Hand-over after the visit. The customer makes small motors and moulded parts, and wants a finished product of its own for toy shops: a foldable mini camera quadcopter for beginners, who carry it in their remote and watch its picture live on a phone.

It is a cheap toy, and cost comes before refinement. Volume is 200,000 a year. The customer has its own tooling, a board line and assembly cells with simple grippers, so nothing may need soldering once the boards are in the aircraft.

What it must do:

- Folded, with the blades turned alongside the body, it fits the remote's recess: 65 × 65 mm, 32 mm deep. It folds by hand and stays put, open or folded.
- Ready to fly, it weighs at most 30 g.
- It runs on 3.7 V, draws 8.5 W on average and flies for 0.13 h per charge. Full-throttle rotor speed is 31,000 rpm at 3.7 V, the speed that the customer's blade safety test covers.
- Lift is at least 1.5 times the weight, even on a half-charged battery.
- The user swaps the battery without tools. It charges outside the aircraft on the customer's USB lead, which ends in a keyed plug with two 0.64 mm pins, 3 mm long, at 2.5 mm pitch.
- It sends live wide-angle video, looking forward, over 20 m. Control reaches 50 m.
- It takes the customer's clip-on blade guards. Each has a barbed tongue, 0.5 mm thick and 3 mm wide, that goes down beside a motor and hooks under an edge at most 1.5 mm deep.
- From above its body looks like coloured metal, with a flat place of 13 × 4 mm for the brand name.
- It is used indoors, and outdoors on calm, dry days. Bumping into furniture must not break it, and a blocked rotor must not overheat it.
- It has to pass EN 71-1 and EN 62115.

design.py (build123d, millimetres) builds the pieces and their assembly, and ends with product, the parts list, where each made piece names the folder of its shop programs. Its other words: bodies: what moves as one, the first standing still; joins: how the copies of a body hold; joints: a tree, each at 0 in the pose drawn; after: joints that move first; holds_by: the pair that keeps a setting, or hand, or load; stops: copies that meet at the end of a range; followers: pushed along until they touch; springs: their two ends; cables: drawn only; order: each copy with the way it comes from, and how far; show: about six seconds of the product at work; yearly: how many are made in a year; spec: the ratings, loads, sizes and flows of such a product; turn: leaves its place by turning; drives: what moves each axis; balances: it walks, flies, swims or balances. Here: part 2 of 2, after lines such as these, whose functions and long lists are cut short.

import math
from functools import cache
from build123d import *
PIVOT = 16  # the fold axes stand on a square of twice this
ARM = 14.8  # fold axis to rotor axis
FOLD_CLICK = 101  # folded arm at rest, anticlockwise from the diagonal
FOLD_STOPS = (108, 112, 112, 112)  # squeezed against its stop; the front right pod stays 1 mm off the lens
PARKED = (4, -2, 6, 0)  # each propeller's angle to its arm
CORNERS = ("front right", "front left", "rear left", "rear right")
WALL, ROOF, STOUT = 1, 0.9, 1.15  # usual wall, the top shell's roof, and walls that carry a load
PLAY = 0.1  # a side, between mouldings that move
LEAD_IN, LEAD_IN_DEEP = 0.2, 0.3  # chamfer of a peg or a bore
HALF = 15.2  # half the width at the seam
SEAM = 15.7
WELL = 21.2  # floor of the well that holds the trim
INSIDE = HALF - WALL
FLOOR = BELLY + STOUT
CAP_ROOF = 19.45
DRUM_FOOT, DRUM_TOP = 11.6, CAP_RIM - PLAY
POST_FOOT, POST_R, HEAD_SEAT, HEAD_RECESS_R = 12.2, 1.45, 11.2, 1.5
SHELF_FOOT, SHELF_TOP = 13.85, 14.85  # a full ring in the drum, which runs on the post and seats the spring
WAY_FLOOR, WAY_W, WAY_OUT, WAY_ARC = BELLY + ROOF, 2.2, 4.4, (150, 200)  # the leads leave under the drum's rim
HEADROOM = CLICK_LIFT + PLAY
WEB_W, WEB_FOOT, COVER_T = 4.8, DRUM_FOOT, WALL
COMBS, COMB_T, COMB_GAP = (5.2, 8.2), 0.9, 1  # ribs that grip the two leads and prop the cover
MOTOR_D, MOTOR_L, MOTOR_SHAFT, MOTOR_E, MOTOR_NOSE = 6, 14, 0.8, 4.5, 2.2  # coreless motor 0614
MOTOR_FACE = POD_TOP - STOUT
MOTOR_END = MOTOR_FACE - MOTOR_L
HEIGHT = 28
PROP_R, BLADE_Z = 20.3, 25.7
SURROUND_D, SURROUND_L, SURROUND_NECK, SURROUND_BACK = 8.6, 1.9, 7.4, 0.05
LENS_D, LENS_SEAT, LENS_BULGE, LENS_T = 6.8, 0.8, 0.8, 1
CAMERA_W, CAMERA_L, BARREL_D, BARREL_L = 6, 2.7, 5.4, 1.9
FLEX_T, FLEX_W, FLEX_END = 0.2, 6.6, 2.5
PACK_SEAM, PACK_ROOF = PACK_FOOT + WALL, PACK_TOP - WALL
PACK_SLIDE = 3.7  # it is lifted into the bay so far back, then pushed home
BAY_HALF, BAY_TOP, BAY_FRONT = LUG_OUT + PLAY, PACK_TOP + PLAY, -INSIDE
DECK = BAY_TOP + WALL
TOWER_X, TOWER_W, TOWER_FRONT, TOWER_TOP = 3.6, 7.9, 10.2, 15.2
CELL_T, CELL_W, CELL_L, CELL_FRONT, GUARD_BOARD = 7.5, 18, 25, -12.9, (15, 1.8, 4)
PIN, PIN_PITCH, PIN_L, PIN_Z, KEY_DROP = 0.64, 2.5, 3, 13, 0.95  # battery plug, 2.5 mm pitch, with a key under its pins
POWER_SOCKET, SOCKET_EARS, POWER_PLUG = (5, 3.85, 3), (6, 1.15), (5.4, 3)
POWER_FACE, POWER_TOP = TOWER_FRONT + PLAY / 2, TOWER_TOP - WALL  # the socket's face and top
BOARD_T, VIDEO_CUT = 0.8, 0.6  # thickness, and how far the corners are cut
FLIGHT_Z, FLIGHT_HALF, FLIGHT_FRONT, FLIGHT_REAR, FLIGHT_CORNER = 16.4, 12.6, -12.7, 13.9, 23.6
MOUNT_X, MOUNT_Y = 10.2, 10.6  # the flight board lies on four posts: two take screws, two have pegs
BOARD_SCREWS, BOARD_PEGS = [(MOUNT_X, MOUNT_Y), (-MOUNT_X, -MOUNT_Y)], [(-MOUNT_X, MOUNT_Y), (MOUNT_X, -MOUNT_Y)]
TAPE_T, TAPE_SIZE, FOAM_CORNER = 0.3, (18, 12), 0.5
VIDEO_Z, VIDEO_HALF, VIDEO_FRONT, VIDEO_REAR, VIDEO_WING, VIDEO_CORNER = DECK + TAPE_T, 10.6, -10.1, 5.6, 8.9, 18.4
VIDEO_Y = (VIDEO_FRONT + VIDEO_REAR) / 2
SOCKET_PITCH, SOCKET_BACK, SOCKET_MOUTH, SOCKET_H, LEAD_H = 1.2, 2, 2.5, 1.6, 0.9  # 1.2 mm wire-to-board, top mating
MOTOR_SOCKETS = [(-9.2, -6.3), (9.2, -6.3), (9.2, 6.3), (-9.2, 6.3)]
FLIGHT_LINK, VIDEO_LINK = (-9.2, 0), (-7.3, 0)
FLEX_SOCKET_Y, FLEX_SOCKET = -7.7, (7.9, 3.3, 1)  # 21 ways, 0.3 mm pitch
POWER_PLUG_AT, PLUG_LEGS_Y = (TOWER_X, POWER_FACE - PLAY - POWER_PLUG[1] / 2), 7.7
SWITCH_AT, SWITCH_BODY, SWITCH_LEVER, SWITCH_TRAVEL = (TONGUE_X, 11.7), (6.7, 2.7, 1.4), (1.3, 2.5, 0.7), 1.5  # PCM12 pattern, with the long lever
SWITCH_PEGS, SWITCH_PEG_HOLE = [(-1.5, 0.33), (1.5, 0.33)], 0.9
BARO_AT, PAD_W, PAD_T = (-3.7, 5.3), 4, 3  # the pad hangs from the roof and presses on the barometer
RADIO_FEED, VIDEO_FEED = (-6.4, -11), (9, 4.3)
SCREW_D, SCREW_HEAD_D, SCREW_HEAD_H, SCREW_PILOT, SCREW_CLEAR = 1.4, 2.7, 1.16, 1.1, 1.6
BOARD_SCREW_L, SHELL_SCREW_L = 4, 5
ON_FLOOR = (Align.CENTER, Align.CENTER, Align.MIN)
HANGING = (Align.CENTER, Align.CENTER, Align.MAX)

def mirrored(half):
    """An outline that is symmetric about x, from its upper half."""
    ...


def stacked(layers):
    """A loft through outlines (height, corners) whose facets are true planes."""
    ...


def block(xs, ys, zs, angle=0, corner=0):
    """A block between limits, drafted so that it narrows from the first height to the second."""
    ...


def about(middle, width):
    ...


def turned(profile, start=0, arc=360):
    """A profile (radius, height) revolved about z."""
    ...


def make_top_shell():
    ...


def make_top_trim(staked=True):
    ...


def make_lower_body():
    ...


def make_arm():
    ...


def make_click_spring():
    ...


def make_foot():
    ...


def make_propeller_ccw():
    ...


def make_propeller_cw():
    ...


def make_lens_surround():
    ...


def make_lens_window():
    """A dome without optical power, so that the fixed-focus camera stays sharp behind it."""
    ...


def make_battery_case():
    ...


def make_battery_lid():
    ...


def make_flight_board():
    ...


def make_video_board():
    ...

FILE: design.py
def make_board_tape():
    with BuildPart() as tape:
        with BuildSketch():
            RectangleRounded(*TAPE_SIZE, FOAM_CORNER)
        extrude(amount=TAPE_T)
    return tape.part


def make_barometer_pad():
    with BuildPart() as pad:
        with BuildSketch():
            RectangleRounded(PAD_W, PAD_W, FOAM_CORNER)
        extrude(amount=PAD_T)
    return pad.part


# ================================================================ bought parts
def make_motor_can():
    with BuildPart() as can:
        Cylinder(MOTOR_D / 2, MOTOR_L, align=HANGING)
        fillet(can.edges().group_by(Axis.Z)[-1], 0.4)
        Cylinder(MOTOR_NOSE / 2, 0.5, align=ON_FLOOR)
        with Locations((0, 0, -MOTOR_L)):
            Cylinder(MOTOR_D / 2 - 0.5, 0.4, align=ON_FLOOR, mode=Mode.SUBTRACT)  # the end cap lies inside the rolled rim
        with Locations((0, 0, 0.5)):
            Hole(MOTOR_SHAFT / 2 + 0.03, MOTOR_L - 2.4)
    return can.part


def make_motor_shaft():
    with BuildPart() as shaft:
        with Locations((0, 0, MOTOR_E)):
            Cylinder(MOTOR_SHAFT / 2, MOTOR_E + MOTOR_L - 3, align=HANGING)
        chamfer(shaft.edges().group_by(Axis.Z)[-1], 0.1)
    return shaft.part


def tapping_screw(length):
    with BuildPart() as screw:
        add(turned([(0, -length), (0.15, -length), (SCREW_D / 2, 1.1 - length), (SCREW_D / 2, 0), (SCREW_HEAD_D / 2, 0), (SCREW_HEAD_D / 2, SCREW_HEAD_H), (0, SCREW_HEAD_H)]))
        fillet(screw.edges().group_by(Axis.Z)[-1], 0.5)
        with PolarLocations(0, 2, 0, 180):
            add(stacked([(0.3, mirrored([(-0.3, 0.15), (0.3, 0.15)])), (SCREW_HEAD_H, mirrored([(-0.8, 0.2), (0.8, 0.2)]))]), mode=Mode.SUBTRACT)
    return screw.part


def make_shell_screw():
    return tapping_screw(SHELL_SCREW_L)


def make_board_screw():
    return tapping_screw(BOARD_SCREW_L)


def make_camera():
    """Sensor holder and lens barrel, in the lens's coordinates"""
    with BuildPart() as camera:
        with Locations((0, 0, -WALL)):
            Box(CAMERA_W, CAMERA_W, CAMERA_L, align=HANGING)
            Cylinder(BARREL_D / 2, BARREL_L, align=ON_FLOOR)
        chamfer(camera.edges().group_by(Axis.Z)[-1], 0.2)
        add(turned([(0, BARREL_L - WALL - 0.3), (0.8, BARREL_L - WALL - 0.5), (1.8, BARREL_L - WALL), (0, BARREL_L - WALL)]), mode=Mode.SUBTRACT)
    return camera.part


def make_camera_flex():
    """Runs from the back of the sensor into the flex socket"""
    length = FLEX_SOCKET_Y + INSIDE - CAMERA_L
    with BuildPart() as flex:
        with BuildSketch():
            Rectangle(CAMERA_W - 0.5, length, align=(Align.CENTER, Align.MIN))
            with Locations((0, length)):
                Rectangle(FLEX_W, FLEX_END, align=(Align.CENTER, Align.MAX))
        extrude(amount=FLEX_T / 2, both=True)
    return flex.part


def make_flex_socket():
    width, depth, height = FLEX_SOCKET
    with BuildPart() as socket:
        Box(width, depth, height, align=ON_FLOOR)
        add(block(about(0, FLEX_W + 0.04), (-depth, 0), about(height / 2, FLEX_T - 0.02)), mode=Mode.SUBTRACT)
        add(block(about(0, width - 1), (0.4, 0.6), (height - 0.1, height)), mode=Mode.SUBTRACT)
    return socket.part


def wire_socket(ways):
    """A low socket whose plug clicks in from above; the leads leave toward +y."""
    width = (ways - 1) * SOCKET_PITCH
    with BuildPart() as socket:
        add(block(about(0, width + 3), (-SOCKET_BACK, SOCKET_MOUTH), (0, SOCKET_H - 0.1)))
        add(wire_plug(ways, pocket=True), mode=Mode.SUBTRACT)
    return socket.part


def wire_plug(ways, pocket=False):
    width = (ways - 1) * SOCKET_PITCH - 0.03 * pocket
    with BuildPart() as plug:
        add(block(about(0, width + 1.6), (0.8 - SOCKET_BACK, SOCKET_MOUTH), (0.3, SOCKET_H)))
        add(block((0, width / 2 + 1.15), (0, 1), (0.3, SOCKET_H)))  # key
        if not pocket:
            with BuildSketch(Plane.XZ.offset(-SOCKET_MOUTH)):
                with Locations((0, LEAD_H)):
                    with GridLocations(SOCKET_PITCH, 0, ways, 1):
                        Circle(0.3)
            extrude(amount=0.4, mode=Mode.SUBTRACT)
    return plug.part


def make_motor_socket():
    return wire_socket(2)


def make_motor_plug():
    return wire_plug(2)


def make_link_socket():
    return wire_socket(3)


def make_link_plug():
    return wire_plug(3)


def make_battery_plug():
    """Hangs under the flight board, with its legs through it and its pins and key toward the rear."""
    width, depth = POWER_PLUG
    drop, reach = FLIGHT_Z - PIN_Z, (0, depth / 2 + PIN_L)
    with BuildPart() as plug:
        Box(width, depth, drop + KEY_DROP + PIN / 2, align=HANGING)
        with GridLocations(PIN_PITCH, 0, 2, 1):
            add(block(about(0, PIN), about(PLUG_LEGS_Y - POWER_PLUG_AT[1], PIN), (0, BOARD_T + 0.6)))
            add(block(about(0, PIN), reach, about(-drop, PIN)))
        add(block(about(0, PIN), reach, about(-drop - KEY_DROP, PIN)))
        chamfer(plug.edges().group_by(Axis.Y)[-1], 0.15)
    return plug.part


def make_battery_socket():
    """Two contacts and a keyway, each with a funnel; the ears at its back hold it in the tower."""
    (width, depth, height), (ears_w, ears_l) = POWER_SOCKET, SOCKET_EARS
    heights = (POWER_TOP - PIN_Z - height, POWER_TOP - PIN_Z)
    with BuildPart() as socket:
        add(block(about(0, width), (0, depth), heights))
        add(block(about(0, ears_w), (depth - ears_l, depth), heights))
        for x, z, size in ((-PIN_PITCH / 2, 0, PIN + 0.02), (PIN_PITCH / 2, 0, PIN + 0.02), (0, -KEY_DROP, PIN + 2 * PLAY)):
            add(block(about(x, size), (0, PIN_L + LEAD_IN), about(z, size)), mode=Mode.SUBTRACT)
        mouths = socket.faces().sort_by(Axis.Y)[0].inner_wires()
        chamfer([edge for mouth in mouths for edge in mouth.edges()], LEAD_IN)
    return socket.part


def make_cell():
    with BuildPart() as cell:
        Box(CELL_W, CELL_L, CELL_T, align=(Align.CENTER, Align.MIN, Align.MIN))
        fillet(cell.edges().filter_by(Axis.Y), 2)
        fillet(cell.faces().sort_by(Axis.Y)[0].edges(), 0.8)
    return cell.part


def make_cell_protection():
    with BuildPart() as board:
        Box(*GUARD_BOARD, align=(Align.CENTER, Align.MIN, Align.CENTER))
        fillet(board.edges().filter_by(Axis.Y), 0.5)
    return board.part


def make_switch_body():
    width, depth, height = SWITCH_BODY
    lever_w, _, lever_h = SWITCH_LEVER
    with BuildPart() as switch:
        add(block(about(0, width), (-1, depth - 1), (0, -height)))
        add(block(about(0, lever_w + SWITCH_TRAVEL), (0.5, depth), about(-0.55, lever_h + 0.06)), mode=Mode.SUBTRACT)
        with Locations(*SWITCH_PEGS):
            Cylinder(SWITCH_PEG_HOLE / 2 - 0.05, 0.5, align=ON_FLOOR)
    return switch.part


def make_switch_lever():
    lever_w, lever_l, lever_h = SWITCH_LEVER
    with BuildPart() as lever:
        add(block(about(0, lever_w), (0.55, SWITCH_BODY[1] - 1 + lever_l), about(-0.55, lever_h)))
        fillet(lever.edges().filter_by(Axis.Z).group_by(Axis.Y)[-1], 0.3)
    return lever.part


# ================================================================ places
PIVOT_AT = [Rot(0, 0, 90 * k) * Pos(-PIVOT, -PIVOT) * Rot(0, 0, 225) for k in range(4)]
ARM_AT = [place * Rot(0, 0, FOLD_CLICK) for place in PIVOT_AT]
MOTOR_AT = [place * Pos(ARM, 0, MOTOR_FACE) for place in ARM_AT]
PROP_AT = [place * Pos(ARM, 0, BLADE_Z) * Rot(0, 0, angle) for place, angle in zip(ARM_AT, PARKED)]
LENS_AT = Pos(0, -HALF, SEAM) * Rot(90, 0, 0)
UNDER = Rot(0, 180, 0)
FLIGHT_TOP = FLIGHT_Z + BOARD_T
MOTOR_SOCKET_AT = [Pos(x, y, FLIGHT_TOP) * Rot(0, 0, -math.copysign(90, x)) for x, y in MOTOR_SOCKETS]
LINK_AT = [Pos(*FLIGHT_LINK, FLIGHT_TOP) * Rot(0, 0, 90), Pos(*VIDEO_LINK, VIDEO_Z + BOARD_T) * Rot(0, 0, 90)]
FLEX_Z = VIDEO_Z + BOARD_T + FLEX_SOCKET[2] / 2

if __name__ == "__main__":
    arm, foot, can, shaft = make_arm(), make_foot(), make_motor_can(), make_motor_shaft()
    assembly = Compound(children=[
        Pos() * make_top_shell(),  # Top shell-1
        Pos() * make_top_trim(),  # Top trim-1
        Pos() * make_lower_body(),  # Lower body-1
        *[place * arm for place in ARM_AT],  # Arm
        *[place * foot for place in ARM_AT],  # Foot
        *[place * Pos(0, 0, SHELF_TOP) * make_click_spring() for place in PIVOT_AT],  # Click spring
        *[place * can for place in MOTOR_AT[0::2]],  # Motor CCW
        *[place * can for place in MOTOR_AT[1::2]],  # Motor CW
        *[place * shaft for place in MOTOR_AT[0::2]],  # Motor shaft CCW
        *[place * shaft for place in MOTOR_AT[1::2]],  # Motor shaft CW
        *[place * make_propeller_ccw() for place in PROP_AT[0::2]],  # Propeller CCW
        *[place * make_propeller_cw() for place in PROP_AT[1::2]],  # Propeller CW
        LENS_AT * make_lens_surround(),  # Lens surround-1
        LENS_AT * Pos(0, 0, SURROUND_L - LENS_SEAT) * make_lens_window(),  # Lens window-1
        LENS_AT * make_camera(),  # Camera-1
        Pos(0, CAMERA_L - INSIDE, FLEX_Z) * make_camera_flex(),  # Camera flex-1
        Pos(0, 0, FLIGHT_Z) * make_flight_board(),  # Flight board-1
        Pos(*BARO_AT, WELL - ROOF - PAD_T) * make_barometer_pad(),  # Barometer pad-1
        Pos(*SWITCH_AT, FLIGHT_Z) * make_switch_body(),  # Power switch-1
        Pos(*SWITCH_AT, FLIGHT_Z) * Pos(-SWITCH_TRAVEL / 2, 0) * make_switch_lever(),  # Switch lever-1
        Pos(*POWER_PLUG_AT, FLIGHT_Z) * make_battery_plug(),  # Battery plug-1
        *[place * make_motor_socket() for place in MOTOR_SOCKET_AT],  # Motor socket
        *[place * make_motor_plug() for place in MOTOR_SOCKET_AT],  # Motor plug
        *[place * make_link_socket() for place in LINK_AT],  # Link socket
        *[place * make_link_plug() for place in LINK_AT],  # Link plug
        Pos(0, VIDEO_Y, DECK) * make_board_tape(),  # Board tape-1
        Pos(0, 0, VIDEO_Z) * make_video_board(),  # Video board-1
        Pos(0, FLEX_SOCKET_Y, VIDEO_Z + BOARD_T) * make_flex_socket(),  # Flex socket-1
        Pos() * make_battery_case(),  # Battery case-1
        Pos() * make_battery_lid(),  # Battery lid-1
        Pos(0, CELL_FRONT, PACK_SEAM) * make_cell(),  # Cell-1
        Pos(0, CELL_FRONT + CELL_L, PACK_SEAM + CELL_T / 2) * make_cell_protection(),  # Cell protection-1
        Pos(TOWER_X, POWER_FACE, PIN_Z) * make_battery_socket(),  # Battery socket-1
        *[place * Pos(0, 0, HEAD_SEAT) * UNDER * make_shell_screw() for place in PIVOT_AT],  # Shell screw
        *[Pos(x, y, FLIGHT_TOP) * make_board_screw() for x, y in BOARD_SCREWS],  # Board screw
    ])


# ================================================================ wiring
# Rails
#   VBAT  3.7 V from the cell, 2.3 A on average and 3.8 A at most, by two 0.9 mm leads and the battery plug to the flight board.
#   VSYS  VBAT behind a P-channel MOSFET that the slide switch works: switching off cuts the motors and both boards.
#   2.8 V 40 mA from the flight board's regulator: controller, inertial sensor, barometer and radio. The lamps hang on VSYS.
#   2.8 V 230 mA, 330 at most, from the video board's step-down converter: Wi-Fi processor (2.3 V at least), flash and camera.
#         It holds down to 2.9 V of VSYS; 3.8 A from a half-charged cell of 0.18 ohm leave 3.0 V. Board and camera take 0.7 W in all.
#   1.2 V 40 mA from a regulator behind it: the camera's core, through its flex.
# Each motor draws 0.45 A in hover and 0.9 A at most from VSYS, through its own low-side MOSFET, shunt, socket and pair of leads.
# A blocked motor draws 2.1 A: the controller reads each shunt, and cuts all four when one stays over 1.5 A for 0.2 s.
# The camera compresses the video itself: VGA at 25 frames a second is about 25 kB a frame and 5 Mbit/s.
# With the rotors stopped the video board has no draught: by its thermistor it drops to 5 frames a second at 55 C, and sleeps at 65 C.
# There are no brakes or encoders. The cell's protection board cuts it off when it is shorted, overcharged, flat or hot.
# The pack is charged outside the aircraft, by a USB charging lead with the same keyed plug.
# The three-wire link takes VSYS and ground to the video board; its serial line works both ways, and brings the phone's steering to the controller.
# The remote's stop key cuts the motors by firmware.
LEAD_D, POWER_LEAD_D = 0.5, 0.9
BEND = 3 * LEAD_D
AERIAL_X, AERIAL_TURN, AERIAL_END = BAY_HALF + WALL - 0.05, 7.2, 13
GUTTER_X, BIGHT_Y = 12.82, 4.2  # each motor's leads double back in the gutter: 7 mm of slack, of which opening takes 4
LEAD_COLOURS = [("black", "white"), ("blue", "red")]  # white and red are plus, on pin 1
UP, DOWN = (0, 0, 1), (0, 0, -1)


def spot(place, *point):
    return [round(v, 3) for v in (place * Pos(*point)).position]


def heading(place, way):
    return [round(v, 3) for v in (place * Pos(*way)).position - place.position]


def waypoint(body, place, point, way):
    return [body, spot(place, *point), heading(place, way)]


def level(angle):
    return math.cos(math.radians(angle)), math.sin(math.radians(angle)), 0


def along_level(angle, radius, z):
    x, y, _ = level(angle)
    return radius * x, radius * y, z


def motor_lead(k, side):
    """From the motor's end cap up the rib, along the web, round the post, out under the drum, and by a slack bight in the gutter to the plug."""
    arm, at = f"arm {CORNERS[k]}", ARM_AT[k]
    groove, run, low = ARM - 3.45, WEB_FOOT + COVER_T + 0.45, FLOOR + LEAD_D / 2 + 0.03
    x, y = MOTOR_SOCKETS[k]
    out, inward, beside = math.copysign(1, x), -math.copysign(1, y), side * (LEAD_D / 2 + 0.01)
    nearer = side if k % 2 else -side  # 1 for the lead that lies nearer the side wall
    way = [waypoint(arm, at, (ARM, 0.5 * side, MOTOR_END + 0.4), DOWN),
           waypoint(arm, at, ((ARM + groove) / 2, 0.35 * side, MOTOR_END - 1.45), (-1, 0, 0)),
           waypoint(arm, at, (groove, beside, MOTOR_END + 0.2), UP),
           waypoint(arm, at, (groove, beside, run - 1.9), UP),
           waypoint(arm, at, (groove - 1.9, beside, run), (-1, 0, 0)),
           waypoint(arm, at, (COMBS[0] - COMB_T / 2, beside, run), (-1, 0, 0)),
           waypoint("frame", PIVOT_AT[k], along_level(116 + 4 * side, 2.45 + 0.1 * side, run - 0.25 - 0.2 * side), (*level(235)[:2], -0.4)),
           waypoint("frame", PIVOT_AT[k], along_level(158 - 8 * side, 2.55 + 0.08 * side, DRUM_FOOT + 0.25), (*level(238 - 8 * side)[:2], -0.7)),
           waypoint("frame", PIVOT_AT[k], along_level(184 - 5 * side, 3.5, WAY_FLOOR + LEAD_D / 2 + 0.1), (*level(188)[:2], 0.25))]
    lane, rise = (GUTTER_X + nearer * (LEAD_D / 2 + 0.01)) * out, y - nearer * inward * SOCKET_PITCH / 2
    top, mouth = FLIGHT_TOP + LEAD_H, x + (SOCKET_MOUTH - 0.2) * out
    way += [["frame", *point] for point in (
        ([lane, -(PIVOT - 5) * inward, low], [0, inward, 0]),
        ([lane, -BIGHT_Y * inward, low], [0, inward, 0]),
        ([lane, (BEND - BIGHT_Y) * inward, low + BEND], UP),
        ([lane, -BIGHT_Y * inward, low + 2 * BEND], [0, -inward, 0]),
        ([mouth + BEND * out, rise, top - BEND], UP),
        ([mouth, rise, top], [-out, 0, 0]))]
    return {"d": LEAD_D, "finish": f"{LEAD_COLOURS[k % 2][nearer * out * inward > 0]} pvc", "through": way}


def link_lead(step, colour):
    """One of three short wires from the video board's plug round the flight board's edge to the plug on top of it."""
    upper, lower = (spot(place, step * SOCKET_PITCH, SOCKET_MOUTH - 0.2, LEAD_H) for place in LINK_AT)
    (x, y, z), turn = upper, (upper[2] - lower[2]) / 2
    way = [(lower, [-1, 0, 0]), ([x, y, lower[2]], [-1, 0, 0]), ([x - turn, y, z - turn], UP), (upper, [1, 0, 0])]
    return {"d": LEAD_D, "finish": f"{colour} pvc", "through": [["frame", *point] for point in way]}

def cell_lead(side, colour):
    """From the socket along the protection board to its far end: long enough to seat the socket before the cell goes in."""
    x, y = TOWER_X + side * PIN_PITCH / 2, CELL_FRONT + CELL_L + (GUARD_BOARD[1] + side * POWER_LEAD_D) / 2 + PLAY
    start, run = POWER_TOP - POWER_SOCKET[2], PACK_SEAM + (CELL_T + GUARD_BOARD[2] + POWER_LEAD_D) / 2
    return {"d": POWER_LEAD_D, "finish": f"{colour} silicone", "through": [
        ["frame", [x, y, start], DOWN], ["frame", [x - start + run, y, run], [-1, 0, 0]], ["frame", [WALL - GUARD_BOARD[0] / 2, y, run], [-1, 0, 0]]]}


def aerial(lead_in):
    """A quarter-wave wire from its pad down onto the shoulder of the battery tunnel, away from the metallised shell."""
    x, y, _ = lead_in[0][0]
    lane, along, low = math.copysign(AERIAL_X, x), -math.copysign(1, y), DECK + LEAD_D / 2 + 0.03
    way = [*lead_in, ([lane, -AERIAL_TURN * along, low + 0.6], [0, along, -0.3]), ([lane, -4 * along, low], [0, along, 0]),
           ([lane, AERIAL_END * along, low], [0, along, 0])]
    return {"d": LEAD_D, "finish": "white pvc", "through": [["frame", *point] for point in way]}


def aerials():
    x, y, z = *VIDEO_FEED, VIDEO_Z + BOARD_T + LEAD_D / 2
    turn = (AERIAL_X - x) / 2
    return [aerial([([*RADIO_FEED, FLIGHT_Z - LEAD_D / 2], [-0.5, 1, 0]), ([1 - MOUNT_X, 2.1 - MOUNT_Y, z + 0.5], [-1, 0.1, -0.4])]),
            aerial([([x, y, z], [0, 1, 0]), ([x, AERIAL_TURN, z], [0, 1, 0]), ([x + turn, AERIAL_TURN + turn, z - 0.3], [1, 0, -0.2])])]


# ================================================================ product
def made(folder, material, finish, **more):
    return {"folder": folder, "material": material, "finish": finish, **more}


def bought(name, material, finish, grams, **more):
    return {"bought": name, "material": material, "finish": finish, "grams": grams, **more}


def copies(name, count):
    return [f"{name}-{k + 1}" for k in range(count)]


def handed(name, k):
    return f"{name} {'CW' if k % 2 else 'CCW'}-{k // 2 + 1}"


def put(names, way=UP, travel=30):
    return {"put": [names] if isinstance(names, str) else names, "from": list(way), "travel": travel}


BLACK, GREY = "#1c1c1e plastic", "#3c3c3e plastic"
BLUE = "#0a6fe0 metallic paint"  # aluminium laid on in a vacuum, under blue lacquer
MOTOR = "coreless motor 6 x 14, shaft 0.8, 3.7 V, 50000 rpm, 0.8 A, "
CAMERA = "camera module, CMOS sensor with JPEG encoder (OV2640 type), 110 deg lens, 2.8 V and 1.2 V, 21-way flex"
CELL = "lithium polymer pouch cell 751825, 3.7 V, 0.3 Ah, 15 C, with protection board and thermistor"
SWITCH = "slide switch SPDT 6.7 x 2.7, side lever, 1.5 mm travel, 12 V 50 mA"
ROTOR_TORQUE, ROTOR_PEAK, ROTOR_RPM = 0.0005, 0.0006, 31000  # at 0.8 A; at 0.9 A on a fresh cell. Estimated from motors of this size
FOUR = range(4)
OPEN = {f"fold {c}.turn": -FOLD_CLICK for c in CORNERS}

product = {
    "name": "Folding pocket camera quadcopter (toy drone)",
    "yearly": 200000,
    "pieces": {
        "Top shell": made("top_shell", "ABS", BLUE),
        "Top trim": made("top_trim", "ABS", BLACK, set=True),
        "Lower body": made("lower_body", "ABS", BLACK),
        "Arm": made("arm", "ABS", BLACK),
        "Foot": made("foot", "ABS", BLACK),
        "Click spring": made("click_spring", "stainless steel 304", "stainless steel"),
        "Propeller CCW": made("propeller_ccw", "PP", GREY),
        "Propeller CW": made("propeller_cw", "PP", GREY),
        "Lens surround": made("lens_surround", "ABS", BLUE),
        "Lens window": made("lens_window", "acrylic", "#14201c clear plastic"),
        "Battery case": made("battery_case", "ABS", BLACK),
        "Battery lid": made("battery_lid", "ABS", BLACK),
        "Flight board": made("flight_board", "FR4", "green"),
        "Video board": made("video_board", "FR4", "green"),
        "Barometer pad": made("barometer_pad", "foam", "black foam"),
        "Board tape": made("board_tape", "foam", "white foam"),
        # Each motor is drawn as its can and its shaft; the winding's mass is counted with the can
        "Motor CCW": bought(MOTOR + "anticlockwise", "steel, nickel plated", "nickel", 1.5),
        "Motor shaft CCW": bought(MOTOR + "anticlockwise", "stainless steel", "steel", 0.06),
        "Motor CW": bought(MOTOR + "clockwise", "steel, nickel plated", "nickel", 1.5),
        "Motor shaft CW": bought(MOTOR + "clockwise", "stainless steel", "steel", 0.06),
        "Camera": bought(CAMERA, "plastic", "black plastic", 0.25),
        "Camera flex": bought(CAMERA, "polyimide", "#c87820 plastic", 0.01, flexible=True),
        "Cell": bought(CELL, "foil pouch, lithium polymer", "silver foil", 6.4),
        "Cell protection": bought(CELL, "circuit board under polyimide tape", "yellow tape", 0.2),
        "Power switch": bought(SWITCH, "steel", "nickel", 0.06),
        "Switch lever": bought(SWITCH, "nylon", "black plastic", 0.01),
        "Battery plug": bought("keyed battery plug, 2 pins, 2.5 mm pitch, right angle, 5 A", "brass in nylon", "black plastic", 0.14),
        "Battery socket": bought("keyed battery socket, 2 pins, 2.5 mm pitch, 5 A", "brass in nylon", "black plastic", 0.07),
        "Motor socket": bought("wire-to-board socket, 2 ways, 1.2 mm pitch, 2.5 A", "bronze in nylon", "white plastic", 0.03),
        "Motor plug": bought("keyed crimp plug, 2 ways, 1.2 mm pitch, 2.5 A", "bronze in nylon", "black plastic", 0.02),
        "Link socket": bought("wire-to-board socket, 3 ways, 1.2 mm pitch, 2 A", "bronze in nylon", "white plastic", 0.04),
        "Link plug": bought("keyed crimp plug, 3 ways, 1.2 mm pitch, 2 A", "bronze in nylon", "black plastic", 0.03),
        "Flex socket": bought("FPC socket, 21 ways, 0.3 mm pitch, 1 mm high", "bronze in nylon", "white plastic", 0.04),
        "Shell screw": {"bought": f"TAPPING {SCREW_D}x{SHELL_SCREW_L}"},
        "Board screw": {"bought": f"TAPPING {SCREW_D}x{BOARD_SCREW_L}"},
    },
    "bodies": {
        "frame": ["Lower body-1", "Top shell-1"],
        **{f"arm {CORNERS[k]}": [f"Arm-{k + 1}", f"Foot-{k + 1}", handed("Motor", k)] for k in FOUR},
        **{f"rotor {CORNERS[k]}": [handed("Motor shaft", k), handed("Propeller", k)] for k in FOUR},
        "switch lever": ["Switch lever-1"],
    },
    "joins": [
        ["Top trim-1", "Top shell-1", "stake"],
        *[[handed("Motor", k), f"Arm-{k + 1}", "press"] for k in FOUR],
        *[[f"Foot-{k + 1}", f"Arm-{k + 1}", "press"] for k in FOUR],  # by the spigot and the cover's ribs; the curb then traps its toe
        *[[handed("Propeller", k), handed("Motor shaft", k), "press"] for k in FOUR],
        ["Lens window-1", "Lens surround-1", "glue"],
        ["Lens surround-1", "Camera-1", "glue"],
        ["Camera flex-1", "Flex socket-1", "press"],  # it slides in freely, and the socket's flap locks it
        ["Flex socket-1", "Video board-1", "solder"],
        ["Link socket-2", "Video board-1", "solder"],
        ["Board tape-1", "Video board-1", "glue"],
        ["Board tape-1", "Lower body-1", "glue"],
        ["Barometer pad-1", "Top shell-1", "glue"],
        *[[part, "Flight board-1", "solder"] for part in ["Power switch-1", "Battery plug-1", "Link socket-1", *copies("Motor socket", 4)]],
        # The plugs click into their sockets by latches of their own
        *[[plug, socket, "press"] for plug, socket in zip(copies("Motor plug", 4) + copies("Link plug", 2), copies("Motor socket", 4) + copies("Link socket", 2))],
        ["Battery socket-1", "Battery case-1", "press"],
        ["Cell-1", "Battery lid-1", "glue"],  # by a film of double-sided tape
        ["Battery lid-1", "Battery case-1", "weld"],  # by ultrasound
        ["Battery case-1", "Lower body-1", "snap"],
    ],
    "joints": [
        # Each arm turns on its post, and rises on it by the height of the click's teeth.
        *[{"name": f"fold {CORNERS[k]}", "type": "turn-slide", "on": "frame", "moves": f"arm {CORNERS[k]}", "at": spot(PIVOT_AT[k], 0, 0, SEAM), "axis": UP,
           "range": {"turn": [-FOLD_CLICK, FOLD_STOPS[k] - FOLD_CLICK], "slide": [0, HEADROOM]}, "holds_by": ["Lower body-1", f"Arm-{k + 1}"]} for k in FOUR],
        *[{"name": f"rotor {CORNERS[k]}", "type": "hinge", "on": f"arm {CORNERS[k]}", "moves": f"rotor {CORNERS[k]}", "at": spot(MOTOR_AT[k], 0, 0, 0),
           "axis": DOWN if k % 2 else UP, "after": OPEN} for k in FOUR],
        # The switch holds both its ends by a detent inside it.
        {"name": "power switch", "type": "slide", "on": "frame", "moves": "switch lever", "at": [*SWITCH_AT, FLIGHT_Z - 0.55], "axis": [1, 0, 0],
         "range": [0, SWITCH_TRAVEL], "holds_by": ["Power switch-1", "Switch lever-1"]},
    ],
    "stops": [{"joint": f"fold {CORNERS[k]}.turn", "at": end, "between": [f"Arm-{k + 1}", "Top shell-1"]} for k in FOUR for end in (-FOLD_CLICK, FOLD_STOPS[k] - FOLD_CLICK)],
    "followers": [{"joint": f"fold {CORNERS[k]}.slide", "between": [f"Arm-{k + 1}", "Lower body-1"], "toward": -1} for k in FOUR],
    "springs": [{"copy": f"Click spring-{k + 1}", "from": [f"arm {CORNERS[k]}", spot(PIVOT_AT[k], 0, 0, SHELF_TOP)], "to": ["frame", spot(PIVOT_AT[k], 0, 0, CAP_ROOF)]} for k in FOUR],
    "drives": [{"joint": f"rotor {CORNERS[k]}", "by": [handed("Motor", k), handed("Motor shaft", k)], "rated": ROTOR_TORQUE, "peak": ROTOR_PEAK,
                "speed": 6 * ROTOR_RPM, "brake": False} for k in FOUR],
    "balances": True,  # it flies
    "cables": [
        *[motor_lead(k, side) for k in FOUR for side in (-1, 1)],
        *[link_lead(step, colour) for step, colour in ((1, "red"), (0, "black"), (-1, "yellow"))],
        cell_lead(1, "red"), cell_lead(-1, "black"),
        *aerials(),
    ],
    "order": [
        put("Lower body-1"),
        {"group": "lens", "steps": [put("Lens surround-1"), put("Lens window-1", (0, -1, 0)), put(["Camera-1", "Camera flex-1"], (0, 1, 0))]},
        {"group": "video", "steps": [put("Video board-1"), put(["Flex socket-1", "Link socket-2"]), put("Board tape-1", DOWN), put("@lens", (0, -1, 0)), put("Link plug-2")]},
        put("@video"),
        # The motors come with their plugs crimped on; the leads are pressed into the web's combs before the foot goes on.
        *[{"group": f"arm {CORNERS[k]}", "steps": [put(f"Arm-{k + 1}"), put([handed("Motor", k), handed("Motor shaft", k)], DOWN), put(f"Foot-{k + 1}", DOWN)]} for k in FOUR],
        # All leads are laid and plugged from above in the open lower body; nothing hangs on the top shell.
        *[put(f"@arm {c}") for c in CORNERS],
        {"group": "flight", "steps": [
            put("Flight board-1"), put([*copies("Motor socket", 4), "Link socket-1"]), put("Battery plug-1", DOWN), put(["Power switch-1", "Switch lever-1"], DOWN)]},
        put("@flight"),
        put(copies("Board screw", 2)),
        put([*copies("Motor plug", 4), "Link plug-1"]),
        put(copies("Click spring", 4)),
        {"group": "top", "steps": [put("Top shell-1"), put("Top trim-1"), put("Barometer pad-1", DOWN)]},
        put("@top"),
        put(copies("Shell screw", 4), DOWN),
        {"group": "cell", "steps": [put("Battery lid-1"), put(["Cell-1", "Cell protection-1"])]},
        # The socket is pressed home in the empty case; its leads are then soldered to the cell, which stands beside it.
        {"group": "battery", "steps": [put("Battery case-1"), put("Battery socket-1", DOWN), put("@cell", DOWN)]},
        {"put": ["@battery"], "path": [[0, PACK_SLIDE, 0], [0, 0, -25]]},
        put([handed("Propeller", k) for k in FOUR]),
    ],
    "show": [
        {"move": OPEN, "seconds": 1.5},
        {"move": {"power switch": SWITCH_TRAVEL}, "light": True, "seconds": 0.4},
        {"move": {f"rotor {c}": 3600 for c in CORNERS}, "seconds": 3, "steady": True},
        {"move": {"power switch": 0}, "light": False, "seconds": 0.3},
        {"move": {f"fold {c}.turn": 0 for c in CORNERS}, "seconds": 1.2},
    ],
    "spec": {"grams": 26, "size": [None, None, HEIGHT], "volts": 3.7, "watts": 8.5, "run_hours": 0.13, "use": "toy", "rpm": ROTOR_RPM},
}
